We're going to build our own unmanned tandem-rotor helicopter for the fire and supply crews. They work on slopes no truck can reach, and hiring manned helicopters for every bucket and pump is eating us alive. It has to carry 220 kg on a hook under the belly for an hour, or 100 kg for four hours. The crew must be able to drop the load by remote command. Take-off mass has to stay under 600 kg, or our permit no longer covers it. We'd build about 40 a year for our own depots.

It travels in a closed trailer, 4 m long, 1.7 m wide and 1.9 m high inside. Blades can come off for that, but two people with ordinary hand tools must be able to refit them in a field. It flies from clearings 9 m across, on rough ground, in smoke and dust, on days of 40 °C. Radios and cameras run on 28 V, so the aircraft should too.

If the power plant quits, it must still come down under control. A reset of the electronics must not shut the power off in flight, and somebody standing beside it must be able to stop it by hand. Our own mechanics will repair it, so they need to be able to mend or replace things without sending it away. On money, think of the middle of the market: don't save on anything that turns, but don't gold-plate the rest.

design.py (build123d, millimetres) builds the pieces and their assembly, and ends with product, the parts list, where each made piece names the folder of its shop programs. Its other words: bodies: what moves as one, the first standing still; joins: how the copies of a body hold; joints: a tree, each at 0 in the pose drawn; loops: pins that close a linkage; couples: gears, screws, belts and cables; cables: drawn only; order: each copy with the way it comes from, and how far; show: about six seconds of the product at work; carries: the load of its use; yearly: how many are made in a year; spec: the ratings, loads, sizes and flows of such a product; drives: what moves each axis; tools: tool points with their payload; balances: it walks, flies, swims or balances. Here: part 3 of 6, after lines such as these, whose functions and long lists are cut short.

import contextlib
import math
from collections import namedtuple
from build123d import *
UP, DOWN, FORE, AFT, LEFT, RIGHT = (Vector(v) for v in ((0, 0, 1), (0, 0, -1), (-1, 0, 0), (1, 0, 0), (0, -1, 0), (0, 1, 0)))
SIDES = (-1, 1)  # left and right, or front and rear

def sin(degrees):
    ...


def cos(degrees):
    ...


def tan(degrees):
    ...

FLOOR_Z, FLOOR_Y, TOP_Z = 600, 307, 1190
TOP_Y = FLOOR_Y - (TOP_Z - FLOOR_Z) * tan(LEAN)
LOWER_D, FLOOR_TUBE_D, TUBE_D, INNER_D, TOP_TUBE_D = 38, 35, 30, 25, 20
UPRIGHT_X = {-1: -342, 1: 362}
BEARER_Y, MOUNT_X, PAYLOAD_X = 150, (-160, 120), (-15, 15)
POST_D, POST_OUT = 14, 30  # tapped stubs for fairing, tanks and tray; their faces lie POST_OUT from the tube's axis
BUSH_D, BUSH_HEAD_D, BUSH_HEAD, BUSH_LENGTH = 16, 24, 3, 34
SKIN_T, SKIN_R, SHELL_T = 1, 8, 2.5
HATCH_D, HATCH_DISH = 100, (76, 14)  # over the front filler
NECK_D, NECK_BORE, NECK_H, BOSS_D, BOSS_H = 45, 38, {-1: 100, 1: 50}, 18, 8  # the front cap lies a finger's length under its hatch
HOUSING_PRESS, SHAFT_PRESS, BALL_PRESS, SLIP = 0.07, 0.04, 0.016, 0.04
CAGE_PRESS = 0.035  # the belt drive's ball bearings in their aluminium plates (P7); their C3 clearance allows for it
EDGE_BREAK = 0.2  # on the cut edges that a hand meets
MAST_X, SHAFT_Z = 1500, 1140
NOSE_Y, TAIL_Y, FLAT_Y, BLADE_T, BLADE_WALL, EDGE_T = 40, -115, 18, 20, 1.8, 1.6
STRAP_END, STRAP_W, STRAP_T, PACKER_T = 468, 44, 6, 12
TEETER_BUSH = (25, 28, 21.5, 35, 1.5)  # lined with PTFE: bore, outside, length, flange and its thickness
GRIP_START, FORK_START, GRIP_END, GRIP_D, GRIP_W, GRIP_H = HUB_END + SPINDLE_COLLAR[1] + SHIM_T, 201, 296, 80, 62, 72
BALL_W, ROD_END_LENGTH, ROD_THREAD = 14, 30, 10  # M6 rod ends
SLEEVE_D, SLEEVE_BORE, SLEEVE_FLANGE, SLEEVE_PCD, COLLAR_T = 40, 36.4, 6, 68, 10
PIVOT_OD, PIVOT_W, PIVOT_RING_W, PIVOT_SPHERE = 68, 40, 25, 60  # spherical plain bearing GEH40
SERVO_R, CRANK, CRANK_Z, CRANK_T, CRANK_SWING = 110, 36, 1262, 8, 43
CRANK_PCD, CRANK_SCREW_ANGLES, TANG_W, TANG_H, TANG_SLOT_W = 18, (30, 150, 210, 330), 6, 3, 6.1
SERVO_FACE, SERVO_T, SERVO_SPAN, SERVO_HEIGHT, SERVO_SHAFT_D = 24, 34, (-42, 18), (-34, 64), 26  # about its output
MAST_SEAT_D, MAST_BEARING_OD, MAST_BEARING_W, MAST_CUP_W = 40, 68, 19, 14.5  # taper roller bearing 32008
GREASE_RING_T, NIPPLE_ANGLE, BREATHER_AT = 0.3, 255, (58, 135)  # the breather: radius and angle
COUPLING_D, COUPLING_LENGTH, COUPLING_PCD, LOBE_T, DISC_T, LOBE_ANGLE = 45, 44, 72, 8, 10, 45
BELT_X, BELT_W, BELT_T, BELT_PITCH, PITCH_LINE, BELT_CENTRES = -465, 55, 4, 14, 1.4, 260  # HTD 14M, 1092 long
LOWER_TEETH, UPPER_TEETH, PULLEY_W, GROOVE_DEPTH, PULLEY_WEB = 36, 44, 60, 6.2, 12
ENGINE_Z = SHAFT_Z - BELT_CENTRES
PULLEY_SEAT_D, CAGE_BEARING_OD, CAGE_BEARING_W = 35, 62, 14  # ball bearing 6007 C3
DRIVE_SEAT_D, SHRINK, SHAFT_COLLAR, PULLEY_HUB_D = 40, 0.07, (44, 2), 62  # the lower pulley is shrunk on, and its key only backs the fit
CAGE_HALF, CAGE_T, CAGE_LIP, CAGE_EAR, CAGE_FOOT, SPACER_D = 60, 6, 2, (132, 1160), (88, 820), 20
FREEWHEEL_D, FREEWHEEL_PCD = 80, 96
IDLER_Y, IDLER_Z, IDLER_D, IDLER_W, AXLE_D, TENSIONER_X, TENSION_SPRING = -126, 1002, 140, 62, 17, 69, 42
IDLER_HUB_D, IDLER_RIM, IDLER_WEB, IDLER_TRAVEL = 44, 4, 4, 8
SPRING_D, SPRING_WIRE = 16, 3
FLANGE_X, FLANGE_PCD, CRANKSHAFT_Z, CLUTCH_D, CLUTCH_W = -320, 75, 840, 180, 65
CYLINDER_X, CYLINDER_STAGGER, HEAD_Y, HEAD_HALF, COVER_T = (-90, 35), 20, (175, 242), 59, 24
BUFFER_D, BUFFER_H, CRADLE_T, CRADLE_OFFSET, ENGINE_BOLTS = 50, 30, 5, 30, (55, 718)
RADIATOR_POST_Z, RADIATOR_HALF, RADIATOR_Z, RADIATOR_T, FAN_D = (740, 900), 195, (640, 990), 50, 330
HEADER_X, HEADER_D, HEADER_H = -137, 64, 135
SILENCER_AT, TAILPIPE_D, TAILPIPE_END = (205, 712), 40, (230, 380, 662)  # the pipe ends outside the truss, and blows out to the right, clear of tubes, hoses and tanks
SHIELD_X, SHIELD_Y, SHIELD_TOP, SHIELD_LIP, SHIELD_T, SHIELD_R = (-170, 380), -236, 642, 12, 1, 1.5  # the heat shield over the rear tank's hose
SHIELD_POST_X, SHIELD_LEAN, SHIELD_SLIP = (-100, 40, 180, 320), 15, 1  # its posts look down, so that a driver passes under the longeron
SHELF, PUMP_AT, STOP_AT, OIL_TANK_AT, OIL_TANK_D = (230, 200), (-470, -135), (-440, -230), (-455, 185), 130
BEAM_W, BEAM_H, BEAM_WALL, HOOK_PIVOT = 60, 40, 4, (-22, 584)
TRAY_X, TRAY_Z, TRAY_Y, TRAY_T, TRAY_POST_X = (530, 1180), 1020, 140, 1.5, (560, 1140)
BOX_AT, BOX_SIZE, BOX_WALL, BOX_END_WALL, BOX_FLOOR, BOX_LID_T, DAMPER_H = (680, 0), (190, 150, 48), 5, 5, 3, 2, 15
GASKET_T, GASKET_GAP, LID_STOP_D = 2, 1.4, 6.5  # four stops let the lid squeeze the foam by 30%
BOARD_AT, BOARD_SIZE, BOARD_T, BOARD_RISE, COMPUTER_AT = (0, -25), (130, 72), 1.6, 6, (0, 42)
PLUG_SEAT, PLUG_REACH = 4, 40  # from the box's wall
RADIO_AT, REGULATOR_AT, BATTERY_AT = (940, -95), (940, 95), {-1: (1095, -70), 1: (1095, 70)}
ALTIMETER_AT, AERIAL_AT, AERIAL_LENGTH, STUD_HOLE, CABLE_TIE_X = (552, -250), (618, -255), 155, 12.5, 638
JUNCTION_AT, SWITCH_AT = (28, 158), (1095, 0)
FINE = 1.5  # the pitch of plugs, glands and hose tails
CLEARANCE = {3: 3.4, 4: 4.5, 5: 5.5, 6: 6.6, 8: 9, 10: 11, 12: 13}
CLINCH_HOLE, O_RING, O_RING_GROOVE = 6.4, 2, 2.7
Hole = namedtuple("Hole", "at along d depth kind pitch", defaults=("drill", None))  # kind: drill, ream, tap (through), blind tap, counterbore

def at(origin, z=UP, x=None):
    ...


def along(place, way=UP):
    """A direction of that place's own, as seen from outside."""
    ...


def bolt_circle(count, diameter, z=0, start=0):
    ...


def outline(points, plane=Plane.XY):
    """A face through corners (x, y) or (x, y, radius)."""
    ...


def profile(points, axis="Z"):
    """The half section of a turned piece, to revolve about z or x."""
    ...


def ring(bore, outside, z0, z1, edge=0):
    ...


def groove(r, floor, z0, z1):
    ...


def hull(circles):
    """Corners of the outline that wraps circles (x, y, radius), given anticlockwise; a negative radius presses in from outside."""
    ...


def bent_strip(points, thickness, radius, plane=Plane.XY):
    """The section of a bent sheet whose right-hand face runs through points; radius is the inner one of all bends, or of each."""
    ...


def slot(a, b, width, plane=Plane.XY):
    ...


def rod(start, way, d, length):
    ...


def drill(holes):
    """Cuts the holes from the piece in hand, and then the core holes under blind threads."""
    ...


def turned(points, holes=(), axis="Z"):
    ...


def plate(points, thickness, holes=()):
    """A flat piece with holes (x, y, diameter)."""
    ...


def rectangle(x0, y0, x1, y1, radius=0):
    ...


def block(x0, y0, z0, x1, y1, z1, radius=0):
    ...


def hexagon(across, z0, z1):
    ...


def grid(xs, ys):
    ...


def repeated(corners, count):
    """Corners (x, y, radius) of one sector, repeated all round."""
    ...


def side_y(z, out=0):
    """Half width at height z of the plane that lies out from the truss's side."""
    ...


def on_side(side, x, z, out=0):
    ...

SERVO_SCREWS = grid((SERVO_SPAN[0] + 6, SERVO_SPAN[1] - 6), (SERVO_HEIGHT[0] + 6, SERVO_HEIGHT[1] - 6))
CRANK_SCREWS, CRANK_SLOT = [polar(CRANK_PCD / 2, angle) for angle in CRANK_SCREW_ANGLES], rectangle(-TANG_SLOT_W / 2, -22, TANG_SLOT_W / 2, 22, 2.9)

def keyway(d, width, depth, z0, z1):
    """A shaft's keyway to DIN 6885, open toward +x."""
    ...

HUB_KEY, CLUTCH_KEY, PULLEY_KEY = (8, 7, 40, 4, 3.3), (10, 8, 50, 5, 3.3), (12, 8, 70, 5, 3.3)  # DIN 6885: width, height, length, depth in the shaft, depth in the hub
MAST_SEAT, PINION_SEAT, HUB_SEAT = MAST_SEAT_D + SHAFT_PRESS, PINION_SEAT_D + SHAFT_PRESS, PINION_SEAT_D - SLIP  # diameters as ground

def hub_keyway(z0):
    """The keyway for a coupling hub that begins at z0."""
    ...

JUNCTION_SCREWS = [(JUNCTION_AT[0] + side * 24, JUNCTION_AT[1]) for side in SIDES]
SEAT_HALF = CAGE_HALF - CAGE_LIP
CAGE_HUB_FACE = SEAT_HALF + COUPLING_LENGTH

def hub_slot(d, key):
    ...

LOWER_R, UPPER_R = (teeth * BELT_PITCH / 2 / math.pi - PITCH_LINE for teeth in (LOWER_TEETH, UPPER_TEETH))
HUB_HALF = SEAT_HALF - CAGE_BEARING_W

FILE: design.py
CLUTCH_KEY_Z = FLANGE_X - CLUTCH_W - BELT_X - 1
CAGE_SEAT, CLUTCH_SEAT, PULLEY_SEAT, FREEWHEEL_SEAT = PULLEY_SEAT_D + BALL_PRESS, PULLEY_SEAT_D - SLIP, DRIVE_SEAT_D + SHRINK, DRIVE_SEAT_D - SLIP  # diameters as ground
PULLEY_HALF, LOWER_END, PULLEY_KEY_Z = HUB_HALF - SHAFT_COLLAR[1], CLUTCH_KEY_Z + CLUTCH_KEY[2] + 3, -PULLEY_KEY[2] / 2
LOWER_SHAFT = [(0, -SEAT_HALF - 1), (CAGE_SEAT / 2, -SEAT_HALF - 1, 0.8), (CAGE_SEAT / 2, -HUB_HALF), (SHAFT_COLLAR[0] / 2, -HUB_HALF), (SHAFT_COLLAR[0] / 2, -PULLEY_HALF), (PULLEY_SEAT / 2, -PULLEY_HALF),
               (PULLEY_SEAT / 2, HUB_HALF, 0.6), (CAGE_SEAT / 2, HUB_HALF), (CAGE_SEAT / 2, LOWER_END, 1), (0, LOWER_END)]
UPPER_SHAFT = [(0, 1 - CAGE_HUB_FACE), *[(r, side * z, *edge) for side in SIDES for r, z, *edge in ((HUB_SEAT / 2, CAGE_HUB_FACE - 1, 0.8), (HUB_SEAT / 2, SEAT_HALF), (CAGE_SEAT / 2, SEAT_HALF, 0.6),
                                                                                                    (CAGE_SEAT / 2, HUB_HALF), (FREEWHEEL_SEAT / 2, HUB_HALF, 0.6))[::-side]], (0, CAGE_HUB_FACE - 1)]
UPPER_SHAFT_HOLES = [Hole((0, 0, side * (CAGE_HUB_FACE - 1)), DOWN * side, 10, 24, "blind tap") for side in SIDES]


def drive_keyway(d, key, z0):
    return keyway(d, key[0], key[3], z0, z0 + key[2])


def make_lower_shaft():
    with BuildPart() as shaft:
        revolve(profile(LOWER_SHAFT), Axis.Z)
        revolve(profile(ring(CLUTCH_SEAT, DRIVE_SEAT_D, SEAT_HALF + 1, LOWER_END + 1)), Axis.Z, mode=Mode.SUBTRACT)
        add([drive_keyway(DRIVE_SEAT_D, PULLEY_KEY, PULLEY_KEY_Z), drive_keyway(PULLEY_SEAT_D, CLUTCH_KEY, CLUTCH_KEY_Z)], mode=Mode.SUBTRACT)
    return shaft.part


def make_upper_shaft():
    with BuildPart() as shaft:
        revolve(profile(UPPER_SHAFT), Axis.Z)
        add([drive_keyway(DRIVE_SEAT_D, PULLEY_KEY, PULLEY_KEY_Z), hub_keyway(SEAT_HALF), hub_keyway(-CAGE_HUB_FACE + 2)], mode=Mode.SUBTRACT)
        drill(UPPER_SHAFT_HOLES)
    return shaft.part


def pulley_groove(r):
    """Corners of the HTD 14M groove that opens toward +x."""
    lip = math.sqrt(r**2 - 5.1**2)
    return [(lip, -5.1, 1.2), (r - GROOVE_DEPTH, -4.6, 4.3), (r - GROOVE_DEPTH, 4.6, 4.3), (lip, 5.1, 1.2)]


def pulley(teeth, r, hub, holes, cuts=()):
    rim = r - GROOVE_DEPTH - 4
    with BuildPart() as piece:
        extrude(outline(repeated(pulley_groove(r), teeth)), PULLEY_W / 2, both=True)
        add([rod((0, 0, side * PULLEY_WEB / 2), UP * side, 2 * rim, PULLEY_W) for side in SIDES], mode=Mode.SUBTRACT)
        if hub:
            revolve(profile(hub), Axis.Z)
        drill(holes)
        for cut in cuts:
            add(cut, mode=Mode.SUBTRACT)
    return piece.part


LOWER_HUB = ring(0, PULLEY_HUB_D, -PULLEY_HALF, PULLEY_HALF, 0.8)
LOWER_PULLEY_HOLES = [Hole((0, 0, PULLEY_HALF), DOWN, DRIVE_SEAT_D, 2 * PULLEY_HALF + 1, "bore")] + [Hole(p, DOWN, 25, PULLEY_WEB + 1) for p in bolt_circle(6, 100, PULLEY_WEB / 2)]
UPPER_PULLEY_HOLES = ([Hole((0, 0, PULLEY_WEB / 2), DOWN, FREEWHEEL_D + 0.02, PULLEY_WEB + 1, "bore")] + [Hole(p, DOWN, 8, PULLEY_WEB + 1, "tap") for p in bolt_circle(6, FREEWHEEL_PCD, PULLEY_WEB / 2)]
                      + [Hole(p, DOWN, 25, PULLEY_WEB + 1) for p in bolt_circle(12, 140, PULLEY_WEB / 2, 15)])


def make_lower_pulley():
    return pulley(LOWER_TEETH, LOWER_R, LOWER_HUB, LOWER_PULLEY_HOLES, [hub_slot(DRIVE_SEAT_D, PULLEY_KEY)])


def make_upper_pulley():
    return pulley(UPPER_TEETH, UPPER_R, None, UPPER_PULLEY_HOLES)


IDLER_BEARING = (AXLE_D, 35, 10)  # ball bearing 6003
IDLER_HOUSING = (IDLER_BEARING[1] - BALL_PRESS) / 2
IDLER = [(r, side * z, *edge) for side in SIDES for r, z, *edge in ((15, IDLER_W / 2 - IDLER_BEARING[2]), (IDLER_HOUSING, IDLER_W / 2 - IDLER_BEARING[2]), (IDLER_HOUSING, IDLER_W / 2, 0.5),
                                                                    (IDLER_D / 2 + 4, IDLER_W / 2, 0.5), (IDLER_D / 2 + 4, IDLER_W / 2 - 2), (IDLER_D / 2, IDLER_W / 2 - 2))[::-side]]
IDLER_RECESS = (IDLER_HUB_D, IDLER_D - 2 * IDLER_RIM)
IDLER_HOLES = [Hole(p, DOWN, 25, IDLER_WEB + 1) for p in bolt_circle(6, sum(IDLER_RECESS) / 2, IDLER_WEB / 2)]
CROSS_BAR = ring(0, AXLE_D, -TENSIONER_X - 11, TENSIONER_X + 11, 1)
AXLE_HOLES, ANCHOR_HOLES = ([Hole((AXLE_D / 2, 0, side * TENSIONER_X), FORE, d, AXLE_D + 1, kind) for side in SIDES] for d, kind in ((8.5, "drill"), (8, "tap")))
CAGE_INSIDE = CAGE_HALF - CAGE_T
CAGE_SPACER = ring(0, SPACER_D, -CAGE_INSIDE, CAGE_INSIDE, 0.5)
SPACER_HOLES = [Hole((0, 0, side * CAGE_INSIDE), DOWN * side, 10, 24, "blind tap") for side in SIDES]


def make_idler():
    """It runs on the belt's back, on the slack side, and its flanges keep the belt on the pulleys."""
    with BuildPart() as idler:
        revolve(profile(IDLER), Axis.Z)
        for side in SIDES:
            revolve(profile(ring(*IDLER_RECESS, side * IDLER_WEB / 2, side * IDLER_W)), Axis.Z, mode=Mode.SUBTRACT)
        drill(IDLER_HOLES)
    return idler.part


def make_idler_axle():
    return turned(CROSS_BAR, AXLE_HOLES)


def make_tension_anchor():
    return turned(CROSS_BAR, ANCHOR_HOLES)


def make_cage_spacer():
    return turned(CAGE_SPACER, SPACER_HOLES)


CAGE_BOLTS = [(side * y, z) for y, z in (CAGE_EAR, CAGE_FOOT) for side in SIDES]
CAGE_HOLES = ([Hole((0, z, CAGE_LIP + CAGE_BEARING_W), DOWN, d, depth, kind) for z in (SHAFT_Z, ENGINE_Z) for d, depth, kind in ((CAGE_BEARING_OD - CAGE_PRESS, CAGE_BEARING_W, "bore"), (55, CAGE_LIP + CAGE_BEARING_W + 0.3, "drill"))]
              + [Hole((*p, CAGE_T), DOWN, 10.5, CAGE_T + 0.3) for p in CAGE_BOLTS] + [Hole((0, IDLER_Z, CAGE_T), DOWN, AXLE_D + 0.2, CAGE_T + 0.3)])


def make_cage_plate():
    """Its outer face lies on z = 0; x is across the aircraft, y the height above the ground."""
    (ear_y, ear_z), (foot_y, foot_z), slot_end = CAGE_EAR, CAGE_FOOT, IDLER_TRAVEL - IDLER_Y
    with BuildPart() as piece:
        with BuildSketch():
            add(outline(hull([(foot_y, foot_z, 14), (slot_end, IDLER_Z, 17), (ear_y, ear_z, 16), (0, SHAFT_Z, 40), (-ear_y, ear_z, 16), (-slot_end, IDLER_Z, 17), (-foot_y, foot_z, 14)])))
            for side in SIDES:
                add(slot((side * (slot_end - 2 * IDLER_TRAVEL), IDLER_Z), (side * slot_end, IDLER_Z), AXLE_D + 0.2), mode=Mode.SUBTRACT)
                for corners in (((14, IDLER_Z + 24), (136, IDLER_Z + 24), (132, SHAFT_Z - 4), (52, SHAFT_Z - 14), (14, SHAFT_Z - 52)), ((14, IDLER_Z - 24), (131, IDLER_Z - 24), (96, ENGINE_Z - 25), (50, ENGINE_Z + 16), (14, ENGINE_Z + 52))):
                    add(outline([(side * x, y, 9) for x, y in corners]), mode=Mode.SUBTRACT)
        extrude(amount=CAGE_T)
        add([rod((0, z, 0), UP, CAGE_BEARING_OD + 12, CAGE_LIP + CAGE_BEARING_W) for z in (SHAFT_Z, ENGINE_Z)])
        drill(CAGE_HOLES)
    return piece.part


# ---------------------------------------------------------------- Engine cradles, heat shield, payload beam, tray and avionics box

BEARER_TOP = FLOOR_Z + TUBE_D / 2 + BUSH_HEAD
CRADLE_Z, CRADLE_HALF = BEARER_TOP + BUFFER_H, BEARER_Y + BUFFER_D / 2
CRADLE_SECTION, CRADLE_R = [(-BUFFER_D / 2, 0), (CRADLE_OFFSET, 0), (CRADLE_OFFSET, ENGINE_BOLTS[1] - CRADLE_Z + 14)], 1.6 * CRADLE_T


def make_cradle():
    """The origin lies midway between its two rubber mounts; the engine bolts to its +x face."""
    y, z = ENGINE_BOLTS[0], ENGINE_BOLTS[1] - CRADLE_Z
    with BuildSketch(Plane.YZ.offset(-BUFFER_D)) as front:
        add(outline([(-CRADLE_HALF, -1), (CRADLE_HALF, -1), (CRADLE_HALF, 22), (y + 14, z + 14, 14), (-y - 14, z + 14, 14), (-CRADLE_HALF, 22)]))
        add(slot((-y + 15, 38), (y - 15, 38), 26), mode=Mode.SUBTRACT)
    with BuildPart() as cradle:
        extrude(bent_strip(CRADLE_SECTION, CRADLE_T, CRADLE_R, Plane.XZ), CRADLE_HALF, both=True)
        extrude(front.sketch, 2 * BUFFER_D, mode=Mode.INTERSECT)
        drill([hole for side in SIDES for hole in (Hole((0, side * BEARER_Y, 0), UP, CLEARANCE[10], CRADLE_T + 1), Hole((CRADLE_OFFSET, side * y, z), FORE, CLEARANCE[10], CRADLE_T + 1))])
    return cradle.part


SHIELD_WAY = LEFT * cos(SHIELD_LEAN) + DOWN * sin(SHIELD_LEAN)
SHIELD_WALL = Plane(Vector(0, -BEARER_Y, FLOOR_Z) + SHIELD_WAY * POST_OUT, x_dir=AFT, z_dir=SHIELD_WAY)  # the posts' faces; its y runs up the wall
SHIELD_SECTION = ([(SHIELD_WALL.origin.Y - (z - SHIELD_WALL.origin.Z) * tan(SHIELD_LEAN), z) for z in (FLOOR_Z - LOWER_D / 2, SHIELD_TOP)]
                  + [(SHIELD_Y, SHIELD_TOP), (SHIELD_Y, SHIELD_TOP - SHIELD_LIP)])


def make_heat_shield():
    """A bright roof between the fuel hose and the headers and silencer, open below. It is notched for the floor tube, and grows with the heat on its slots."""
    length, notch, fixed = SHIELD_X[1] - SHIELD_X[0], (UPRIGHT_X[1] - FLOOR_TUBE_D / 2 - 6, 32), SHIELD_POST_X[2]
    with BuildPart() as shield:
        extrude(bent_strip(SHIELD_SECTION, SHIELD_T, SHIELD_R, Plane.YZ.offset(SHIELD_X[0])), length)
        extrude(outline(rectangle(notch[0], -POST_OUT, SHIELD_X[1] + 1, notch[1]), SHIELD_WALL), 2 * SHIELD_T, both=True, mode=Mode.SUBTRACT)
        fillet([edge for edge in shield.edges() if round(edge.length, 2) == SHIELD_T], 5)
        chamfer([edge for edge in shield.edges() if round(edge.length, 2) not in (SHIELD_T, length)], EDGE_BREAK)
        with BuildSketch(SHIELD_WALL):
            with Locations((fixed, 0)):
                Circle(CLEARANCE[6] / 2)
            with Locations([(x, 0) for x in SHIELD_POST_X if x != fixed]):
                SlotCenterToCenter(2 * SHIELD_SLIP, CLEARANCE[6])
        extrude(amount=SHIELD_T, mode=Mode.SUBTRACT)
    return shield.part


HOOK_SCREWS, HOOK_NECK = grid((-17, 17), (-48, 48)), 38
BEAM_HOLES = [Hole((x, y, 0), UP, d, BEAM_WALL + 1) for points, d in ((grid(PAYLOAD_X, (-BEARER_Y, BEARER_Y)), CLEARANCE[10]), (HOOK_SCREWS, CLEARANCE[5])) for x, y in points]


def make_payload_beam():
    with BuildPart() as beam:
        extrude(outline([(side * x, z) for side in SIDES for x, z in ((BEAM_W / 2 - BEAM_WALL, BEAM_WALL), (BEAM_W / 2 - BEAM_WALL, BEAM_H), (BEAM_W / 2, BEAM_H), (BEAM_W / 2, 0))[::-side]], Plane.XZ), BEARER_Y + 18, both=True)
        add(block(-12, -HOOK_NECK - 3, -1, 12, HOOK_NECK + 3, BEAM_WALL + 1, 5.5), mode=Mode.SUBTRACT)
        drill(BEAM_HOLES)
    return beam.part


PUMP_SCREWS, STOP_SCREWS, OIL_TANK_SCREWS, ALTIMETER_SCREWS = grid((-55, 55), (-22, 22)), [(-20, -27), (20, 27)], grid((-30, 30), (-30, 30)), [(-24, 0), (24, 0)]
BATTERY_SCREWS, MODULE_SCREWS, COMPUTER_SCREWS = grid((-55, 55), (-35, 35)), [(-35, -22), (35, 22)], grid((-40, 40), (-14, 14))
DAMPERS = grid((-70, 70), (-50, 50))
TRAY_TOP, TRAY_RIM, TRAY_R = TOP_Z - POST_OUT, TRAY_Z + 32, 4 * TRAY_T
TRAY_SECTION = [(-TOP_Y - 12, TRAY_TOP - TRAY_T), (-TRAY_Y, TRAY_TOP - TRAY_T), (-TRAY_Y, TRAY_Z), (TRAY_Y, TRAY_Z), (TRAY_Y, TRAY_TOP - TRAY_T), (TOP_Y + 12, TRAY_TOP - TRAY_T)]
TRAY_POSTS = grid(TRAY_POST_X, (-TOP_Y, TOP_Y))


def make_tray():
    """Its sides are cut down to a low rim between the four hangers."""
    units = [(BOX_AT, 4, DAMPERS), (RADIO_AT, 5, MODULE_SCREWS), (REGULATOR_AT, 5, MODULE_SCREWS)] + [(centre, 5, BATTERY_SCREWS) for centre in BATTERY_AT.values()]
    rim, (first, last) = TRAY_RIM, TRAY_POST_X
    with BuildPart() as tray:
        extrude(bent_strip(TRAY_SECTION, TRAY_T, TRAY_R, Plane.YZ.offset(TRAY_X[0])), TRAY_X[1] - TRAY_X[0])
        extrude(outline([(first + 30, TOP_Z), (first + 30, TRAY_TOP - 20), (first + 70, rim, 20), (last - 70, rim, 20), (last - 30, TRAY_TOP - 20), (last - 30, TOP_Z)], Plane.XZ), FLOOR_Y, both=True, mode=Mode.SUBTRACT)
        add(block(BOX_AT[0] - 55, -110, TRAY_Z - 1, BOX_AT[0] + 55, 110, TRAY_Z + 5, 15), mode=Mode.SUBTRACT)
        drill([Hole((x + dx, y + dy, TRAY_Z), UP, CLEARANCE[d], 3) for (x, y), d, screws in units for dx, dy in screws] + [Hole((*p, TRAY_TOP), DOWN, CLEARANCE[6], 3) for p in TRAY_POSTS]
              + [Hole((*SWITCH_AT, TRAY_Z), UP, STUD_HOLE, 3)])
    return tray.part


BOX_X, BOX_Y, BOX_H = BOX_SIZE[0] / 2, BOX_SIZE[1] / 2, BOX_SIZE[2]
LID_SCREWS = grid((6 - BOX_X, BOX_X - 6), (6 - BOX_Y, BOX_Y - 6))
BOARD_SCREWS = grid((4 - BOARD_SIZE[0] / 2, BOARD_SIZE[0] / 2 - 4), (4 - BOARD_SIZE[1] / 2, BOARD_SIZE[1] / 2 - 4))
SOCKET_Y, SOCKET_Z, CAMERA_X = (-42, -14, 14, 42), 29, 16  # the camera's socket is in the right side
BOX_INSIDE = [(x * (BOX_X - dx), y * (BOX_Y - dy), r) for x, y, way in ((1, -1, 1), (1, 1, -1), (-1, 1, 1), (-1, -1, -1)) for dx, dy, r in ((13, BOX_WALL, 5.5), (13, 13, 2), (BOX_END_WALL, 13, 5.5))[::way]]
BOX_BOSSES = [(BOARD_AT[0] + x, BOARD_AT[1] + y) for x, y in BOARD_SCREWS]
BOX_HOLES = ([Hole((*p, BOX_H + GASKET_GAP), DOWN, 4, 13, "blind tap") for p in LID_SCREWS] + [Hole((*p, BOX_FLOOR + BOARD_RISE), DOWN, 3, 5.5, "blind tap") for p in BOX_BOSSES]
             + [Hole((*p, 0), UP, CLEARANCE[4], BOX_FLOOR + 1) for p in DAMPERS + [(COMPUTER_AT[0] + x, COMPUTER_AT[1] + y) for x, y in COMPUTER_SCREWS]]
             + [Hole((end * BOX_X, y, SOCKET_Z), FORE * end, 16, BOX_END_WALL + 1, "tap", FINE) for end in SIDES for y in SOCKET_Y]
             + [Hole((CAMERA_X, BOX_Y, SOCKET_Z), LEFT, 16, BOX_WALL + 1, "tap", FINE)])


def make_avionics_box():
    with BuildPart() as box:
        add(block(-BOX_X, -BOX_Y, 0, BOX_X, BOX_Y, BOX_H, 6))
        extrude(outline(BOX_INSIDE, Plane.XY.offset(BOX_FLOOR)), BOX_H, mode=Mode.SUBTRACT)
        add([rod((*p, BOX_FLOOR), UP, 7, BOARD_RISE) for p in BOX_BOSSES] + [rod((*p, BOX_H), UP, LID_STOP_D, GASKET_GAP) for p in LID_SCREWS])
        drill(BOX_HOLES)
    return box.part


def make_box_lid():
    return plate(rectangle(-BOX_X, -BOX_Y, BOX_X, BOX_Y, 6), BOX_LID_T, [(*p, CLEARANCE[4]) for p in LID_SCREWS])


def make_box_gasket():
    with BuildPart() as gasket:
        add(plate(rectangle(-BOX_X, -BOX_Y, BOX_X, BOX_Y, 6), GASKET_T, [(*p, LID_STOP_D + 0.5) for p in LID_SCREWS]))
        extrude(outline(BOX_INSIDE), GASKET_T, mode=Mode.SUBTRACT)
    return gasket.part


BOARD_OUTLINE = rectangle(-BOARD_SIZE[0] / 2, -BOARD_SIZE[1] / 2, BOARD_SIZE[0] / 2, BOARD_SIZE[1] / 2, 3)


def make_power_board():
    return plate(BOARD_OUTLINE, BOARD_T, [(*p, 3.2) for p in BOARD_SCREWS])


# ---------------------------------------------------------------- Standard parts

HEAD_HEIGHT = {"button": {5: 2.75, 6: 3.3}, "hex": {8: 5.3, 10: 6.4, 16: 10}}
HEAD_D = {"cap": {3: 5.5, 4: 7, 5: 8.5, 6: 10, 8: 13, 10: 16}, "button": {5: 9.5, 6: 10.5}}
ACROSS_FLATS = {4: 7, 5: 8, 6: 10, 8: 13, 10: 16, 12: 18, 16: 24}
SOCKET = {3: 2.5, 4: 3, 5: 4, 6: 5, 8: 6, 10: 8}
LOCK_NUT = {4: (3.2, 5), 5: (4.7, 6.2), 6: (5.2, 7), 8: (6.8, 9.2), 10: (8.4, 11.4), 12: (10.8, 14.4), 16: (14.8, 19.6)}
WASHER = {8: (8.4, 16, 1.6), 10: (10.5, 20, 2), 12: (13, 24, 2.5), 16: (17, 30, 3)}
BLADE_BOLT_SHANK = {(8, 45): BLADE_T + 2 * STRAP_T + 0.5, (8, 85): GRIP_H + 0.5, (16, 100): GRIP_H + 1}


def shank(d, length):
    return [(0, -length), (d / 2, -length, 0.6), (d / 2, 0)]


def make_cap_screw(d, length):
    with BuildPart() as screw:
        revolve(profile(shank(d, length) + [(HEAD_D["cap"][d] / 2, 0), (HEAD_D["cap"][d] / 2, d, d / 12), (0, d)]), Axis.Z)
        add(hexagon(SOCKET[d], 0.45 * d, d), mode=Mode.SUBTRACT)
    return screw.part


def make_button_screw(d, length):
    r, height = HEAD_D["button"][d] / 2, HEAD_HEIGHT["button"][d]
    with BuildPart() as screw:
        revolve(profile(shank(d, length) + [(r, 0), (r, 0.15 * height), (0.8 * r, 0.6 * height), (0.45 * r, height), (0, height)]), Axis.Z)
        add(hexagon(d - 2, 0.3 * height, height), mode=Mode.SUBTRACT)
    return screw.part


def make_hex_bolt(d, length):
    with BuildPart() as bolt:
        revolve(profile(shank(d, length) + [(0, 0)]), Axis.Z)
        add(hexagon(ACROSS_FLATS[d], 0, HEAD_HEIGHT["hex"][d]))
    return bolt.part


def make_blade_bolt(d, length):
    """Its ground shank slides into the reamed holes, and reaches through the whole stack."""
    plain = BLADE_BOLT_SHANK[d, length]
    with BuildPart() as bolt:
        add(make_hex_bolt(d, length))
        revolve(profile(ring(d - SLIP, d + 1, -plain, 0)), Axis.Z, mode=Mode.SUBTRACT)
    return bolt.part


def make_dog_screw(d, length, dog):
    """ISO 4028; dog: the point's diameter and length."""
    with BuildPart() as screw:
        revolve(profile(shank(dog[0], length)[:2] + [(dog[0] / 2, dog[1] - length), (d / 2, dog[1] - length, 0.5), (d / 2, 0), (0, 0)]), Axis.Z)
        add(hexagon(d / 2, -0.3 * length, 0), mode=Mode.SUBTRACT)
    return screw.part


def make_set_screw(d, length):
    with BuildPart() as screw:
        revolve(profile(shank(d, length) + [(0, 0)]), Axis.Z)
        add(hexagon(d / 2, -0.39 * length, 0), mode=Mode.SUBTRACT)
    return screw.part


def make_stud(d, length):
    return turned(shank(d, length) + [(0, 0)])


def make_lock_nut(d):
    with BuildPart() as nut:
        add(hexagon(ACROSS_FLATS[d], 0, LOCK_NUT[d][0]))
        revolve(profile([(0, 0), (0.47 * ACROSS_FLATS[d], 0), (0.47 * ACROSS_FLATS[d], LOCK_NUT[d][1], 0.1 * d), (0, LOCK_NUT[d][1])]), Axis.Z)
        drill([Hole((0, 0, 0), UP, d, 2 * d)])
    return nut.part


def make_thin_nut(d):
    with BuildPart() as nut:
        add(hexagon(ACROSS_FLATS[d], 0, d / 2))
        drill([Hole((0, 0, 0), UP, d, d)])
    return nut.part


def make_ring(bore, outside, length):
    return turned(ring(bore, outside, 0, length))


def make_teeter_bush():
    """Rolled from strip, and sold oversize, to be tight in its seat; the flange lies above z = 0."""
    bore, outside, length, flange, wall = TEETER_BUSH
    with BuildPart() as bush:
        with Locations((0, 0, wall - length)):
            Cylinder(outside / 2, length, align=(Align.CENTER, Align.CENTER, Align.MIN))
        chamfer(bush.edges().filter_by(GeomType.CIRCLE).sort_by(Axis.Z)[0], 0.6, 0.6 * tan(20), reference=bush.faces().filter_by(GeomType.CYLINDER)[0])
        Cylinder(flange / 2, wall, align=(Align.CENTER, Align.CENTER, Align.MIN))
        Cylinder(bore / 2, 3 * length, mode=Mode.SUBTRACT)
        fillet(bush.edges().filter_by(GeomType.CIRCLE).group_by(Axis.Z)[-1].sort_by(SortBy.RADIUS)[0], 0.9 * wall)  # the bend
        with Locations((0, -flange / 2, 0)):
            Box(0.1 + 0.008 * outside, flange, 3 * length, mode=Mode.SUBTRACT)  # the joint
    return bush.part


def make_tension_spring():
    return make_ring(SPRING_D - 2 * SPRING_WIRE, SPRING_D, TENSION_SPRING)


def make_dowel(d, length):
    return turned(ring(0, d, 0, length, 0.5))


def make_clinch_nut():
    return turned([(2.5, -0.9), (CLINCH_HOLE / 2, -0.9), (CLINCH_HOLE / 2, 0), (4.35, 0), (4.35, 2), (2.5, 2)])


def make_anchor_nut():
    return turned([(2.5, 0), (8, 0), (8, 1), (4, 1), (4, 5), (2.5, 5)])


def make_shoulder_screw(d, length, thread, reach):
    """ISO 7379; the origin lies at the shoulder's end."""
    with BuildPart() as screw:
        revolve(profile(shank(thread, reach) + [(d / 2, 0), (d / 2, length), (0.82 * d, length), (0.82 * d, length + 0.7 * d, 0.4), (0, length + 0.7 * d)]), Axis.Z)
        add(hexagon(d / 2, length + 0.3 * d, length + d), mode=Mode.SUBTRACT)
    return screw.part


def make_key(width, height, length, *_):
    with BuildPart() as key:
        extrude(slot((width / 2, 0), (length - width / 2, 0), width), height)
    return key.part


def make_circlip(groove_d, width, thickness):
    """A ring without lugs, wound into its groove; a negative width lies inside a bore."""
    with BuildPart() as clip:
        revolve(profile(ring(*sorted((groove_d, groove_d + 2 * width)), 0, thickness)), Axis.Z, 345)
    return clip.part


def make_o_ring(bore):
    with BuildPart() as cord:
        Torus((bore + O_RING) / 2, O_RING / 2)
    return cord.part


def make_lip_seal(d, outside, width):
    """Its air side lies on z = 0."""
    r, out = d / 2, outside / 2
    return turned([(r + 1.6, 0), (out, 0, 0.6), (out, width, 0.6), (out - 2.2, width), (out - 2.2, 2), (r + 2.6, 2), (r + 2.6, 0.95 * width), (r + 1.6, 0.95 * width), (r, 0.76 * width), (r, 0.68 * width), (r + 1.6, 2)])


def make_ball_race(bore, outside, width, inner):
    """One ring of a sealed ball bearing; the balls go with the inner one."""
    r, ball = bore / 2 + 0.16 * (outside - bore), 0.1 * (outside - bore)
    if inner:
        return turned([(bore / 2, 0, 0.4), (r, 0), (r, 0.3 * width), (r + ball, 0.3 * width), (r + ball, 0.7 * width), (r, 0.7 * width), (r, width), (bore / 2, width, 0.4)])
    lip = outside / 2 - 0.16 * (outside - bore)
    return turned([(r + 0.05, 0.3), (lip, 0.3), (lip, 0), (outside / 2, 0, 0.4), (outside / 2, width, 0.4), (lip, width), (lip, width - 0.3), (r + 0.05, width - 0.3),
                   *groove(r + 0.05, r + ball + 0.03, 0.7 * width + 0.03, 0.3 * width - 0.03)])


def make_taper_race(bore, outside, width, cup, inner):
    """The cup's back lies on z = 0; the rollers go with the cone."""
    small = outside / 2 - 0.21 * (outside - bore)
    if inner:
        rib = bore / 2 + 0.22 * (outside - bore)
        return turned([(bore / 2, 0), (bore / 2 + 2.5, 0), (bore / 2 + 2.5, 1.5), (small + 1.5 * tan(14), 1.5), (small + (cup - 0.5) * tan(14), cup - 0.5), (rib, cup + 1), (rib, width), (bore / 2, width, 0.8)])
    return turned([(small + 0.04, 0), (outside / 2, 0, 0.8), (outside / 2, cup), (small + 0.04 + cup * tan(14), cup)])


def make_grease_ring():
    """Clamped under the mast's upper cone, whose back lies on z = 0; its lip runs on the cup's face."""
    lip, rise, t = MAST_BEARING_OD / 2 - 0.7, MAST_BEARING_W - MAST_CUP_W - 0.05, GREASE_RING_T
    return turned([(MAST_SEAT_D / 2 + 0.05, -t), (28, -t), (lip, rise - 1.5), (lip, rise), (lip - t, rise), (lip - t, rise - 1.5 + t / 2), (28 - t / 2, 0), (MAST_SEAT_D / 2 + 0.05, 0)])


def make_grease_nipple():
    thread, body, bead = 5.5, 3, 6.5
    with BuildPart() as nipple:
        revolve(profile(shank(6, thread) + [(0, 0)]), Axis.Z)
        with BuildSketch():
            RegularPolygon(7 / 2, 6, major_radius=False, rotation=30)
        extrude(amount=body)
        revolve(profile([(r, body + z) for r, z in ((0, 0), (3, 0), (2.45, 1.4), (2.45, 2.8), (bead / 2, 3.8), (bead / 2, 4.9), (1.6, 7.5), (0, 7.5))]), Axis.Z)
        with Locations((0, 0, body + 7.5)):
            Cylinder(1, 1, mode=Mode.SUBTRACT)
            with Locations((0, 0, -0.9)):
                Sphere(0.9)  # the ball that closes it
        add(rod((0, 0, -thread), UP, 2.5, thread + body), mode=Mode.SUBTRACT)
    return nipple.part


def make_pivot_ball():
    with BuildPart() as ball:
        Sphere(PIVOT_SPHERE / 2)
        Box(PIVOT_OD, PIVOT_OD, PIVOT_W, mode=Mode.INTERSECT)
        Cylinder(SLEEVE_D / 2, PIVOT_W, mode=Mode.SUBTRACT)
    return ball.part


def make_pivot_ring():
    with BuildPart() as outer:
        revolve(profile(ring(0, PIVOT_OD, -PIVOT_RING_W / 2, PIVOT_RING_W / 2, 0.6)), Axis.Z)
        Sphere(PIVOT_SPHERE / 2 + 0.03, mode=Mode.SUBTRACT)
    return outer.part


def make_rod_end():
    """The ball's centre is the origin, its bore runs along y, the shank points down."""
    with BuildPart() as body:
        Cylinder(9, 6.75, rotation=(90, 0, 0))
        revolve(profile([(0, -ROD_END_LENGTH), (5, -ROD_END_LENGTH), (5, -13), (3, -8), (0, -8)]), Axis.Z)
        add(hexagon(11, -ROD_END_LENGTH, 5 - ROD_END_LENGTH))
        Sphere(6.38, mode=Mode.SUBTRACT)
        drill([Hole((0, 0, -ROD_END_LENGTH), UP, 6, 12)])
    return body.part


def make_rod_end_ball():
    with BuildPart() as ball:
        Sphere(6.35)
        Cylinder(4, BALL_W)
        Cylinder(3.02, BALL_W, mode=Mode.SUBTRACT)
    return ball.part


def make_plug(d, head, length, thickness=3):
    """A hollow plug; its head lies above z = 0."""
    return turned([(d / 2 - 2, -length), (d / 2, -length, 0.5), (d / 2, 0), (head / 2, 0), (head / 2, thickness, thickness / 2), (0, thickness), (0, 0), (d / 2 - 2, 0)])


def make_hatch_plug():
    """Snaps into the deck behind a barb, and is pulled out by the bar across its dish; its head lies above z = 0."""
    neck, barb, under, r, floor = HATCH_D / 2 - 0.1, HATCH_D / 2 + 0.4, -SKIN_T - 0.1, HATCH_DISH[0] / 2, -HATCH_DISH[1]
    with BuildPart() as plug:
        revolve(profile([(neck - 1.5, -8), (neck - 0.7, -8), (barb, under - 0.8), (barb, under - 0.3), (neck, under), (neck, 0), (HATCH_D / 2 + 5, 0), (HATCH_D / 2 + 5, 2, 1), (r, 2, 1), (r, floor, 3), (0, floor),
                         (0, floor - 1.5), (r + 1.5, floor - 1.5, 3.8), (r + 1.5, 0), (neck - 1.5, 0)]), Axis.Z)
        extrude(outline([(-2, floor - 0.5), (2, floor - 0.5), (2, -3), (4, -1), (4, 2), (-4, 2), (-4, -1), (-2, -3)], Plane.YZ), r - 3, both=True)
    return plug.part


def make_cable_tie(d):
    """Drawn tight round that diameter, with its tail cut off."""
    with BuildPart() as tie:
        revolve(profile(ring(d, d + 2.6, -2.4, 2.4)), Axis.Z)
        add(block(d / 2 + 0.3, -4, -3.8, d / 2 + 5.5, 4, 3.8, 1))
    return tie.part


def make_fitting(thread, across, body_d, body, probe=0, bore=0):
    """Threaded M12: a plug, breather, sensor or hose tail."""
    with BuildPart() as fitting:
        revolve(profile(shank(12, thread) + [(0, 0)]), Axis.Z)
        add(hexagon(across, 0, 6))
        revolve(profile(ring(0, body_d, 5, 6 + body, 0.5)), Axis.Z)
        if probe:
            add(rod((0, 0, 0), DOWN, 8, thread + probe))
        if bore:
            drill([Hole((0, 0, -thread), UP, bore, thread + body + 7)])
    return fitting.part


def make_banjo():
    """Its hose barb points along x."""
    with BuildPart() as banjo:
        add([make_fitting(9, 17, 18, 12), rod((0, 0, 11), AFT, 9, 32)])
        drill([Hole((0, 0, -9), UP, 6, 23), Hole((32, 0, 11), FORE, 6, 32)])
    return banjo.part


def make_fuel_cap():
    with BuildPart() as cap:
        revolve(profile([(NECK_D / 2, -10), (28, -10), (28, 4, 1.5), (0, 4), (0, 0), (NECK_D / 2, 0)]), Axis.Z)
        add(block(-24, -3, 4, 24, 3, 10, 2))
    return cap.part


def make_socket():
    """Screwed M16 x 1.5 into the wall; its barrel is threaded M16 x 1 for the plug's nut."""
    with BuildPart() as socket:
        revolve(profile(ring(0, 16, -8, PLUG_SEAT + 9, 0.5)), Axis.Z)
        add(hexagon(19, 0, 3.5))
    return socket.part


def make_loom_plug():
    return turned([(8, PLUG_SEAT), (11, PLUG_SEAT, 0.8), (11, PLUG_SEAT + 14, 0.8), (9, PLUG_SEAT + 14), (9, PLUG_REACH, 3), (0, PLUG_REACH), (0, PLUG_SEAT + 9), (8, PLUG_SEAT + 9)])


def make_socket_cap():
    """Closes a socket that has no plug."""
    return turned([(8, PLUG_SEAT), (11, PLUG_SEAT, 0.8), (11, PLUG_SEAT + 12, 0.8), (0, PLUG_SEAT + 12), (0, PLUG_SEAT + 9), (8, PLUG_SEAT + 9)])


def make_mount_foot(d, thread, stud):
    return turned(shank(thread, stud) + [(d / 2, 0), (d / 2, thread / 4), (0, thread / 4)])


def make_mount_rubber(d, thread, height):
    return turned([(0, thread / 4), (d / 2, thread / 4), (d / 2, height - thread / 4), (0.8 * thread, height - thread / 4), (0.8 * thread, height - thread - 1), (0, height - thread - 1)])


def make_mount_top(d, thread, height):
    return turned([(0, height - thread - 1), (0.8 * thread, height - thread - 1), (0.8 * thread, height - thread / 4), (d / 2, height - thread / 4), (d / 2, height), (thread / 2, height), (thread / 2, height - thread), (0, height - thread)])


# ---------------------------------------------------------------- Bought units

def spun(points):
    return Solid.revolve(profile(points), 360, Axis.Z)


def pipe(points, d, bend):
    with BuildLine() as line:
        FilletPolyline(*points, radius=bend)
    return Solid.sweep(Face(Wire.make_circle(d / 2, Plane(points[0], z_dir=Vector(points[1]) - Vector(points[0])))), line.wire())


CYLINDERS = [(x + CYLINDER_STAGGER * (side > 0), side) for side in SIDES for x in CYLINDER_X]
CRANKCASE, PORT_Y = (-190, 150, 75, 735, 925), 200  # front, back, half width, bottom, top
SUMP_X = (MOUNT_X[0] + CRADLE_OFFSET, MOUNT_X[1] - CRADLE_OFFSET)
THROTTLE_AT, HEADER_AT = Vector(-30, 0, CRANKCASE[4]), Vector(HEADER_X, 0, CRANKCASE[4])
FOOT_SCREWS = [Vector(side * 38, 0, 0) for side in SIDES]  # of the throttle servo, and of the header tank
ENGINE_TAPS = ([Hole((x, side * ENGINE_BOLTS[0], ENGINE_BOLTS[1]), FORE * end, 10, 24) for x, end in zip(SUMP_X, SIDES) for side in SIDES] + [Hole((x, side * HEAD_Y[1], CRANKSHAFT_Z), LEFT * side, 6, 14) for x, side in CYLINDERS]
               + [Hole(centre + p, DOWN, 5, 12) for centre in (THROTTLE_AT, HEADER_AT) for p in FOOT_SCREWS])

FLANGE_TAPS = [Hole(p, DOWN, 8, 12) for p in bolt_circle(6, FLANGE_PCD)]


def make_engine():
    """Crankcase with reduction gear, finned barrels, heads, generator, starter, water pump and oil filter."""
    front, back, half, bottom, top = CRANKCASE
    barrel = [(0, half - 20), (46, half - 20)] + [corner for y in range(half + 12, HEAD_Y[0] - 8, 12) for corner in groove(46, HEAD_HALF - 1, y, y + 4)] + [(46, HEAD_Y[0] + 5), (0, HEAD_Y[0] + 5)]
    with BuildPart() as engine:
        extrude(outline(rectangle(-half, bottom, half, top, 35), Plane.YZ.offset(front)), back - front)
        loft([outline(rectangle(-y, z0, y, z1, y - 10), Plane.YZ.offset(x)) for x, y, z0, z1 in ((front + 5, 70, 775, 950), (front - 60, 66, 790, 946), (FLANGE_X + 20, 40, ENGINE_Z - 42, ENGINE_Z + 42))], ruled=True)
        add(block(SUMP_X[0], 3 - half, 700, SUMP_X[1], half - 3, bottom + 35, 4))
        for x, side in CYLINDERS:
            add(at((x, 0, CRANKSHAFT_Z), RIGHT * side) * spun(barrel))
            extrude(outline(rectangle(x - HEAD_HALF, CRANKSHAFT_Z - HEAD_HALF, x + HEAD_HALF, CRANKSHAFT_Z + HEAD_HALF, 16), Plane.XZ.offset(-side * HEAD_Y[0])), HEAD_Y[1] - HEAD_Y[0], RIGHT * side)
        add([rod((back - 5, 0, CRANKSHAFT_Z + 10), AFT, 160, 55), rod((back + 20, -62, top - 25), AFT, 66, 105), rod((back + 45, 0, CRANKSHAFT_Z - 30), AFT, 76, 45), rod((front - 25, -50, 815), LEFT, 76, 100)])
        drill(ENGINE_TAPS + [Hole((FLANGE_X + 20, 0, ENGINE_Z), AFT, 40.1, 40)])
    return engine.part


def make_engine_flange():
    """Six M8 on a 75 circle round a 47 spigot; z points forward."""
    return turned([(0, -59.9), (20, -59.9), (20, -12), (50, -12), (50, 0, 1), (23.5, 0), (23.5, 6, 1), (0, 6)], FLANGE_TAPS)


def make_rocker_cover():
    with BuildPart() as cover:
        loft([outline(rectangle(-half, -half + 5, half, half - 5, 20), Plane.XY.offset(z)) for half, z in ((54, 0), (52, COVER_T - 8), (44, COVER_T))], ruled=True)
        drill([Hole((0, 0, COVER_T), DOWN, CLEARANCE[6], COVER_T + 1)])
        drill([Hole((0, 0, COVER_T), DOWN, 13, 6)])
    return cover.part


def make_exhaust():
    """Headers, silencer, turbocharger and tailpipe."""
    port, (silencer_x, silencer_z) = CRANKSHAFT_Z - HEAD_HALF, SILENCER_AT
    tail = [Vector(silencer_x, 230, silencer_z), Vector(silencer_x, 270, silencer_z), Vector(TAILPIPE_END)]
    with BuildPart() as exhaust:
        add(at((silencer_x, 0, silencer_z), RIGHT) * spun(ring(0, 96, -236, 236, 8)))
        for x, side in CYLINDERS:
            y, z = (side * (PORT_Y + 14), 706) if x < 0 else (side * (PORT_Y - 6), 736)
            add(pipe([(x, y, port), (x, y, z), (silencer_x, y, z)], 28, 32))
        add([at((225, 0, 822), RIGHT) * spun(ring(0, d, y0, y1, 8)) for d, y0, y1 in ((96, 92, 132), (50, 115, 170), (100, 150, 190))])
        add([rod((215, 112, 740), UP, 30, 70), pipe(tail, TAILPIPE_D, 60)])
        drill([Hole(tail[2], (tail[1] - tail[2]).normalized(), TAILPIPE_D - 2, 80)])
    return exhaust.part


def make_intake():
    """Manifolds, two carburettors and the air box."""
    port, z = CRANKSHAFT_Z + HEAD_HALF, 985
    with BuildPart() as intake:
        add(at((205, 0, z + 10), RIGHT) * spun(ring(0, 90, -222, 222, 10)))
        for x, side in CYLINDERS:
            y = side * (PORT_Y - 5)
            add(pipe([(x, y, port), (x, y, z), (205, y, z)], 36, 40) if x < 0 else rod((x, y, port), UP, 30, z - port))
        add([Pos(118, side * (PORT_Y - 5), z) * spun(ring(0, 60, -52, 48, 8)) for side in SIDES])
        add(rod((222, 170, 874), UP, 34, z - 874))
    return intake.part


def make_throttle_servo():
    with BuildPart() as servo:
        add([block(-46, -16, 0, 46, 16, 4, 5), block(-30, -16, 0, 30, 16, 48, 5)])
        drill([Hole(p, UP, CLEARANCE[5], 5) for p in FOOT_SCREWS] + [Hole((0, 0, 48), DOWN, 8.1, 10)])
    return servo.part


HEADER_PORTS = (Vector(0, -HEADER_D / 2 - 10, 40), Vector(0, HEADER_D / 2 + 10, HEADER_H - 15))  # feed and bleed


def make_header_tank():
    """The coolant is filled here, at the circuit's highest point, and has room to swell."""
    r = HEADER_D / 2
    with BuildPart() as tank:
        add([block(-46, -16, 0, 46, 16, 4, 5), spun([(0, 0), (r, 0, 2), (r, HEADER_H, 8), (18, HEADER_H), (18, HEADER_H + 8), (26, HEADER_H + 8), (26, HEADER_H + 18, 2), (0, HEADER_H + 18)])])
        add([rod(p, way, d, r) for p, way, d in zip(HEADER_PORTS, (RIGHT, LEFT), (12, 8))])
        drill([Hole(p, UP, CLEARANCE[5], 5) for p in FOOT_SCREWS])
    return tank.part


def make_throttle_drum():
    with BuildPart() as drum:
        revolve(profile([(0, 38.1), (4, 38.1), (4, 49), (20, 49), (20, 57), (0, 57)]), Axis.Z)
        add(block(-26, -4, 49, 0, 4, 57, 3))
    return drum.part


CLUTCH_BOLTS, SHOE_R, SHOE_W, DRUM_LIP = bolt_circle(6, FLANGE_PCD), 82, 36, 4


def make_clutch():
    """The carrier with its shoes; z points forward from the engine's flange."""
    with BuildPart() as clutch:
        revolve(profile([(23.5, 0, 0.5), (SHOE_R - 4, 0, 1), (SHOE_R - 4, DRUM_LIP), (SHOE_R, DRUM_LIP), (SHOE_R, SHOE_W), (48, SHOE_W), (48, 10), (23.5, 10)]), Axis.Z)
        drill([Hole(p, UP, CLEARANCE[8], 11) for p in CLUTCH_BOLTS])
    return clutch.part


def make_clutch_drum():
    """It is captive on the carrier; holes in its web let a key through to the carrier's screws."""
    bore, rim = PULLEY_SEAT_D / 2 + 0.01, SHOE_R + 0.05
    with BuildPart() as drum:
        revolve(profile([(bore, 7), (23.4, 7), (23.4, 10.05), (28, 10.05), (28, SHOE_W + 1), (rim, SHOE_W + 1), (rim, DRUM_LIP - 0.05), (SHOE_R - 3, DRUM_LIP - 0.05), (SHOE_R - 3, 2),
                         (CLUTCH_D / 2, 2, 1), (CLUTCH_D / 2, 44, 4), (28, 44), (28, CLUTCH_W, 1), (bore, CLUTCH_W, 0.8)]), Axis.Z)
        add(hub_slot(PULLEY_SEAT_D, CLUTCH_KEY), mode=Mode.SUBTRACT)
        drill([Hole(p + UP * CLUTCH_W, DOWN, 15, CLUTCH_W - SHOE_W) for p in CLUTCH_BOLTS])
    return drum.part


SPRAG_R, SPRAG_HALF = 29, 30


def make_freewheel():
    """The outer race with its flange, sprags and bearings."""
    web, r = PULLEY_WEB / 2, FREEWHEEL_D / 2
    return turned([(SPRAG_R + 0.03, -SPRAG_HALF), (r, -SPRAG_HALF, 1), (r, web), (56, web), (56, web + 8), (r, web + 8), (r, SPRAG_HALF, 1), (SPRAG_R + 0.03, SPRAG_HALF)], [Hole(p, UP, CLEARANCE[8], 9) for p in bolt_circle(6, FREEWHEEL_PCD, web)])


def make_freewheel_hub():
    side = [(DRIVE_SEAT_D / 2 + 0.01, HUB_HALF, 0.5), (22.5, HUB_HALF), (SPRAG_R + 3, SPRAG_HALF + 3), (SPRAG_R + 3, SPRAG_HALF + 0.05), (SPRAG_R, SPRAG_HALF + 0.05)]
    with BuildPart() as hub:
        revolve(profile([(r, -z, *edge) for r, z, *edge in side] + side[::-1]), Axis.Z)
        add(hub_slot(DRIVE_SEAT_D, PULLEY_KEY), mode=Mode.SUBTRACT)
    return hub.part


def make_belt():
    """x is across the aircraft, y the height above the ground."""
    with BuildPart() as belt:
        for grow, mode in ((BELT_T, Mode.ADD), (0, Mode.SUBTRACT)):
            extrude(outline(hull([(0, ENGINE_Z, LOWER_R + grow), (0, SHAFT_Z, UPPER_R + grow), (IDLER_Y, IDLER_Z, grow - BELT_T - IDLER_D / 2)])), BELT_W / 2, both=True, mode=mode)
    return belt.part


def make_disc_pack():
    bolts = bolt_circle(4, COUPLING_PCD)
    with BuildPart() as pack:
        extrude(outline(hull([(p.X, p.Y, 10) for p in bolts]), Plane.XY.offset(3.5)), DISC_T - 7)
        add([rod(p, UP, 17, DISC_T) for p in bolts])
        drill([Hole((0, 0, 0), UP, 44, DISC_T)] + [Hole(p, UP, 8.1, DISC_T + 1) for p in bolts])
    return pack.part


SERVO_TAPS = [Hole((dx, SERVO_FACE, dz), RIGHT, 5, 10) for dx, dz in SERVO_SCREWS]
OUTPUT_TAPS = [Hole(p, DOWN, 4, 10) for p in CRANK_SCREWS]
CRANK_FACE = BALL_W / 2 + CRANK_T


def make_servo():
    """The origin lies on its output's axis, in the plane of the push rod."""
    with BuildPart() as servo:
        extrude(outline(rectangle(SERVO_SPAN[0], SERVO_HEIGHT[0], SERVO_SPAN[1], SERVO_HEIGHT[1], 6), Plane.XZ.offset(-SERVO_FACE)), -SERVO_T)
        add(rod((-12, SERVO_FACE + SERVO_T - 1, 0), RIGHT, 12, 9))
        drill(SERVO_TAPS + [Hole((0, SERVO_FACE, 0), RIGHT, SERVO_SHAFT_D + 0.1, 12)])
    return servo.part


def make_servo_output():
    with BuildPart() as output:
        revolve(profile(ring(0, SERVO_SHAFT_D, CRANK_FACE - SERVO_FACE - 11.9, 0, 0.5)), Axis.Z)
        Box(TANG_W - 0.02, SERVO_SHAFT_D - 2, TANG_H, align=(Align.CENTER, Align.CENTER, Align.MIN))
        drill(OUTPUT_TAPS)
    return output.part


RADIATOR_X, FAN_Z = UPRIGHT_X[1] + POST_OUT, sum(RADIATOR_Z) / 2
RADIATOR_PORTS = [Vector(RADIATOR_X, y, RADIATOR_Z[top] + 18 - 36 * top) for y, top in ((-120, 1), (-60, 0), (120, 0), (160, 1), (60, 1))]  # water in and out, oil in and out, bleed


def make_radiator():
    """Water and oil cooler in one, with the fan's motor and a shroud over the whole core. The fan blows cool air from below forward through it, away from the tank and out at the louvres."""
    back = RADIATOR_X + RADIATOR_T
    with BuildPart() as radiator:
        add(block(RADIATOR_X, -RADIATOR_HALF, RADIATOR_Z[0], back, RADIATOR_HALF, RADIATOR_Z[1]))
        add([block(RADIATOR_X - 1, y - 3, RADIATOR_Z[0] + 38, back + 1, y + 3, RADIATOR_Z[1] - 38) for y in range(15 - RADIATOR_HALF, RADIATOR_HALF, 15)], mode=Mode.SUBTRACT)
        for z in RADIATOR_POST_Z:
            for side in SIDES:
                extrude(slot((side * (RADIATOR_HALF + 2), z), (side * side_y(z), z), 22, Plane.YZ.offset(RADIATOR_X)), 3)
        add(block(back, -RADIATOR_HALF, RADIATOR_Z[0], back + 14, RADIATOR_HALF, RADIATOR_Z[1]))
        add([block(back, 2 - RADIATOR_HALF, RADIATOR_Z[0] + 2, back + 12, RADIATOR_HALF - 2, RADIATOR_Z[1] - 2), rod((back, 0, FAN_Z), AFT, FAN_D + 6, 15)], mode=Mode.SUBTRACT)
        add(at((back, 0, FAN_Z), AFT) * spun(ring(FAN_D + 6, FAN_D + 12, 13, 48)))
        add([block(back + 42, -FAN_D / 2 - 4, FAN_Z - 6, back + 48, FAN_D / 2 + 4, FAN_Z + 6), block(back + 42, -6, FAN_Z - FAN_D / 2 - 4, back + 48, 6, FAN_Z + FAN_D / 2 + 4), rod((back + 38, 0, FAN_Z), AFT, 90, 36)])
        add([rod(p, FORE, d, 10) for p, d in zip(RADIATOR_PORTS, (20, 20, 14, 14, 8))])
        drill([Hole(on_side(side, RADIATOR_X, z), AFT, CLEARANCE[6], 4) for z in RADIATOR_POST_Z for side in SIDES] + [Hole((back + 38, 0, FAN_Z), AFT, 10.1, 20)])
    return radiator.part


def make_fan():
    with BuildPart() as fan:
        revolve(profile([(0, 6), (42, 6, 4), (42, 37), (5, 37), (5, 57.9), (0, 57.9)]), Axis.Z)
        add([Rot(0, 0, 360 * k / 7) * Pos(0, 0, 22) * Rot(25, 0, 0) * Solid.extrude(outline([(30, -16), (FAN_D / 2 - 4, -30, 8), (FAN_D / 2 - 4, 30, 8), (30, 16)]), (0, 0, 2)) for k in range(7)])
    return fan.part


def base_taps(screws, d):
    return [Hole((*p, 0), UP, d, 10) for p in screws]


def cased(solids, screws, d):
    """A unit that is screwed down through tapped holes in its base."""
    with BuildPart() as unit:
        add(solids)
        drill(base_taps(screws, d))
    return unit.part


HOOK_TOP = BEARER_TOP + BEAM_WALL
JAW = (HOOK_PIVOT[0], HOOK_PIVOT[1] - HOOK_TOP)


def make_hook():
    """Its neck hangs through the payload beam."""
    with BuildPart() as hook:
        add(cased([block(-24, -60, 0, 24, 60, 52, 5), block(-11, -HOOK_NECK, JAW[1] - 10, 11, HOOK_NECK, 1, 3)], HOOK_SCREWS, 5))
        add([block(-12, JAW[0] + 14, JAW[1] - 11, 12, HOOK_NECK - 14, -10), block(-5, -HOOK_NECK - 1, JAW[1] - 11, 5, HOOK_NECK + 1, JAW[1] + 9)], mode=Mode.SUBTRACT)
        add(rod((-6, *JAW), AFT, 8, 12))
    return hook.part


def make_hook_jaw():
    with BuildPart() as jaw:
        extrude(slot(JAW, (HOOK_NECK - 8, JAW[1]), 16, Plane.YZ), 4.9, both=True)
        drill([Hole((-5, *JAW), AFT, 8.1, 10)])
    return jaw.part


def make_pump_unit():
    return cased([block(-68, -30, 0, 68, 30, 22, 5), rod((-60, -15, 36), AFT, 36, 120), rod((-60, 17, 36), AFT, 32, 110), rod((-70, 17, 36), AFT, 9, 140), rod((0, -15, 36), AFT, 9, 70)], PUMP_SCREWS, 5)


def make_oil_tank():
    r = OIL_TANK_D / 2
    return cased([spun([(0, 0), (r, 0, 10), (r, 150, 14), (22, 150), (22, 166, 2), (0, 166)]), rod((0, -20, 120), AFT, 14, r + 8), rod((0, 10, 30), AFT, 14, r + 8)], OIL_TANK_SCREWS, 5)


def make_stop_box():
    with BuildPart() as box:
        add(cased([block(-34, -34, 0, 34, 34, 53, 5), rod((0, 0, 53), UP, 29.5, 11)], STOP_SCREWS, 4))
        drill([Hole((0, 0, 64), DOWN, 18.1, 15)])
    return box.part


def make_stop_button():
    return turned([(0, 55), (9, 55), (9, 73), (20, 73, 2), (20, 92, 6), (0, 92)])


def make_battery():
    return cased([block(-72, -48, 0, 72, 48, 70, 6)] + [rod((-80, side * 20, DAMPER_H + SOCKET_Z), AFT, 18, 10) for side in SIDES], BATTERY_SCREWS, 5)


def make_module():
    """The case of the radio, and of the generator's regulator."""
    return cased([block(-45, -32, 0, 45, 32, 28, 4)] + [block(-40, y - 1.5, 28, 40, y + 1.5, 36) for y in range(-24, 25, 12)] + [rod((-53, y, 14), AFT, 14, 10) for y in (-20, 0, 20)], MODULE_SCREWS, 5)


def make_flight_computer():
    return cased([block(-50, -22, 0, 50, 22, 20, 4), block(-44, -8, 20, 44, 8, 26, 2)], COMPUTER_SCREWS, 4)


def make_altimeter():
    return cased([block(-31, -24, 0, 31, 24, 26, 4), rod((0, 0, -6), UP, 30, 6)], ALTIMETER_SCREWS, 4)


def make_junction():
    with BuildPart() as junction:
        add([block(-30, -13, 0, 30, 13, 4, 4), block(-18, -13, 0, 18, 13, 20, 3)])
        drill([Hole((x - JUNCTION_AT[0], 0, 0), UP, CLEARANCE[4], 5) for x, _ in JUNCTION_SCREWS])
    return junction.part


def make_master_switch():
    """Its bush and lever point down through the panel."""
    with BuildPart() as switch:
        revolve(profile([(0, -21), (2.5, -21, 1), (2, -10), (6, -10, 0.6), (6, 0), (0, 0)]), Axis.Z)
        add(block(-16, -10, 0, 16, 10, 26, 2))
    return switch.part


def make_whip_aerial():
    return turned(shank(12, 12) + [(10, 0), (10, 28, 2), (7, 34), (6.5, AERIAL_LENGTH - 30), (3, AERIAL_LENGTH, 1), (0, AERIAL_LENGTH)])


def make_satellite_aerial():
    return turned(shank(12, 12) + [(30, 0), (30, 15, 8), (0, 15)])


# ---------------------------------------------------------------- Where each copy goes, what holds it, and in which order it is put in
# Every thread without a self-locking nut or a jam nut is set with medium threadlocker.

PLACES, BODIES, JOINS, BENCHES = {}, {"frame": []}, [], [[]]
WORLD, END_NAME = Location(), {-1: "front", 1: "rear"}


def numbers(vector):
    return [round(v, 4) for v in Vector(vector)]


def spot(frame, point=(0, 0, 0)):
    return (frame * Pos(Vector(point))).position


def copy(piece, place, body="frame"):
    PLACES.setdefault(piece, []).append(place)
    name = f"{piece}-{len(PLACES[piece])}"
    BODIES.setdefault(body, []).append(name)
    return name


def join(name, **kinds):
    JOINS.extend([name, other, kind] for kind, others in kinds.items() for other in ([others] if isinstance(others, str) else others))


def step(names, *moves, **words):
    """The moves lead out from where the copies sit."""
    way = {"path": [numbers(move) for move in moves]} if len(moves) > 1 else {"from": numbers(moves[0].normalized()), "travel": round(moves[0].length, 1)} if moves else {}
    BENCHES[-1].append({"put": list(names), **way, **words})
    return names


def put(piece, place, *moves, body="frame", **joins):
    name = copy(piece, place, body)
    join(name, **joins)
    step([name], *moves)
    return name


def put_all(piece, places, *moves, body="frame", **joins):
    names = [copy(piece, place, body) for place in places]
    for name in names:
        join(name, **joins)
    return step(names, *moves)


@contextlib.contextmanager
def group(name, *moves):
    """What is put inside is built on the bench, and then goes in as one."""
    BENCHES.append([])
    yield
    steps = BENCHES.pop()
    BENCHES[-1].append({"group": name, "steps": steps})
    step(["@" + name], *moves)


def screws(frame, kind, d, length, points, way, body="frame", then=()):
    """The heads bear at the points, and face that way; then is the rest of their way out."""
    return put_all(f"{kind} M{d}x{length}", [frame * at(p, way) for p in points], along(frame, way) * (length + 3), *then, body=body)
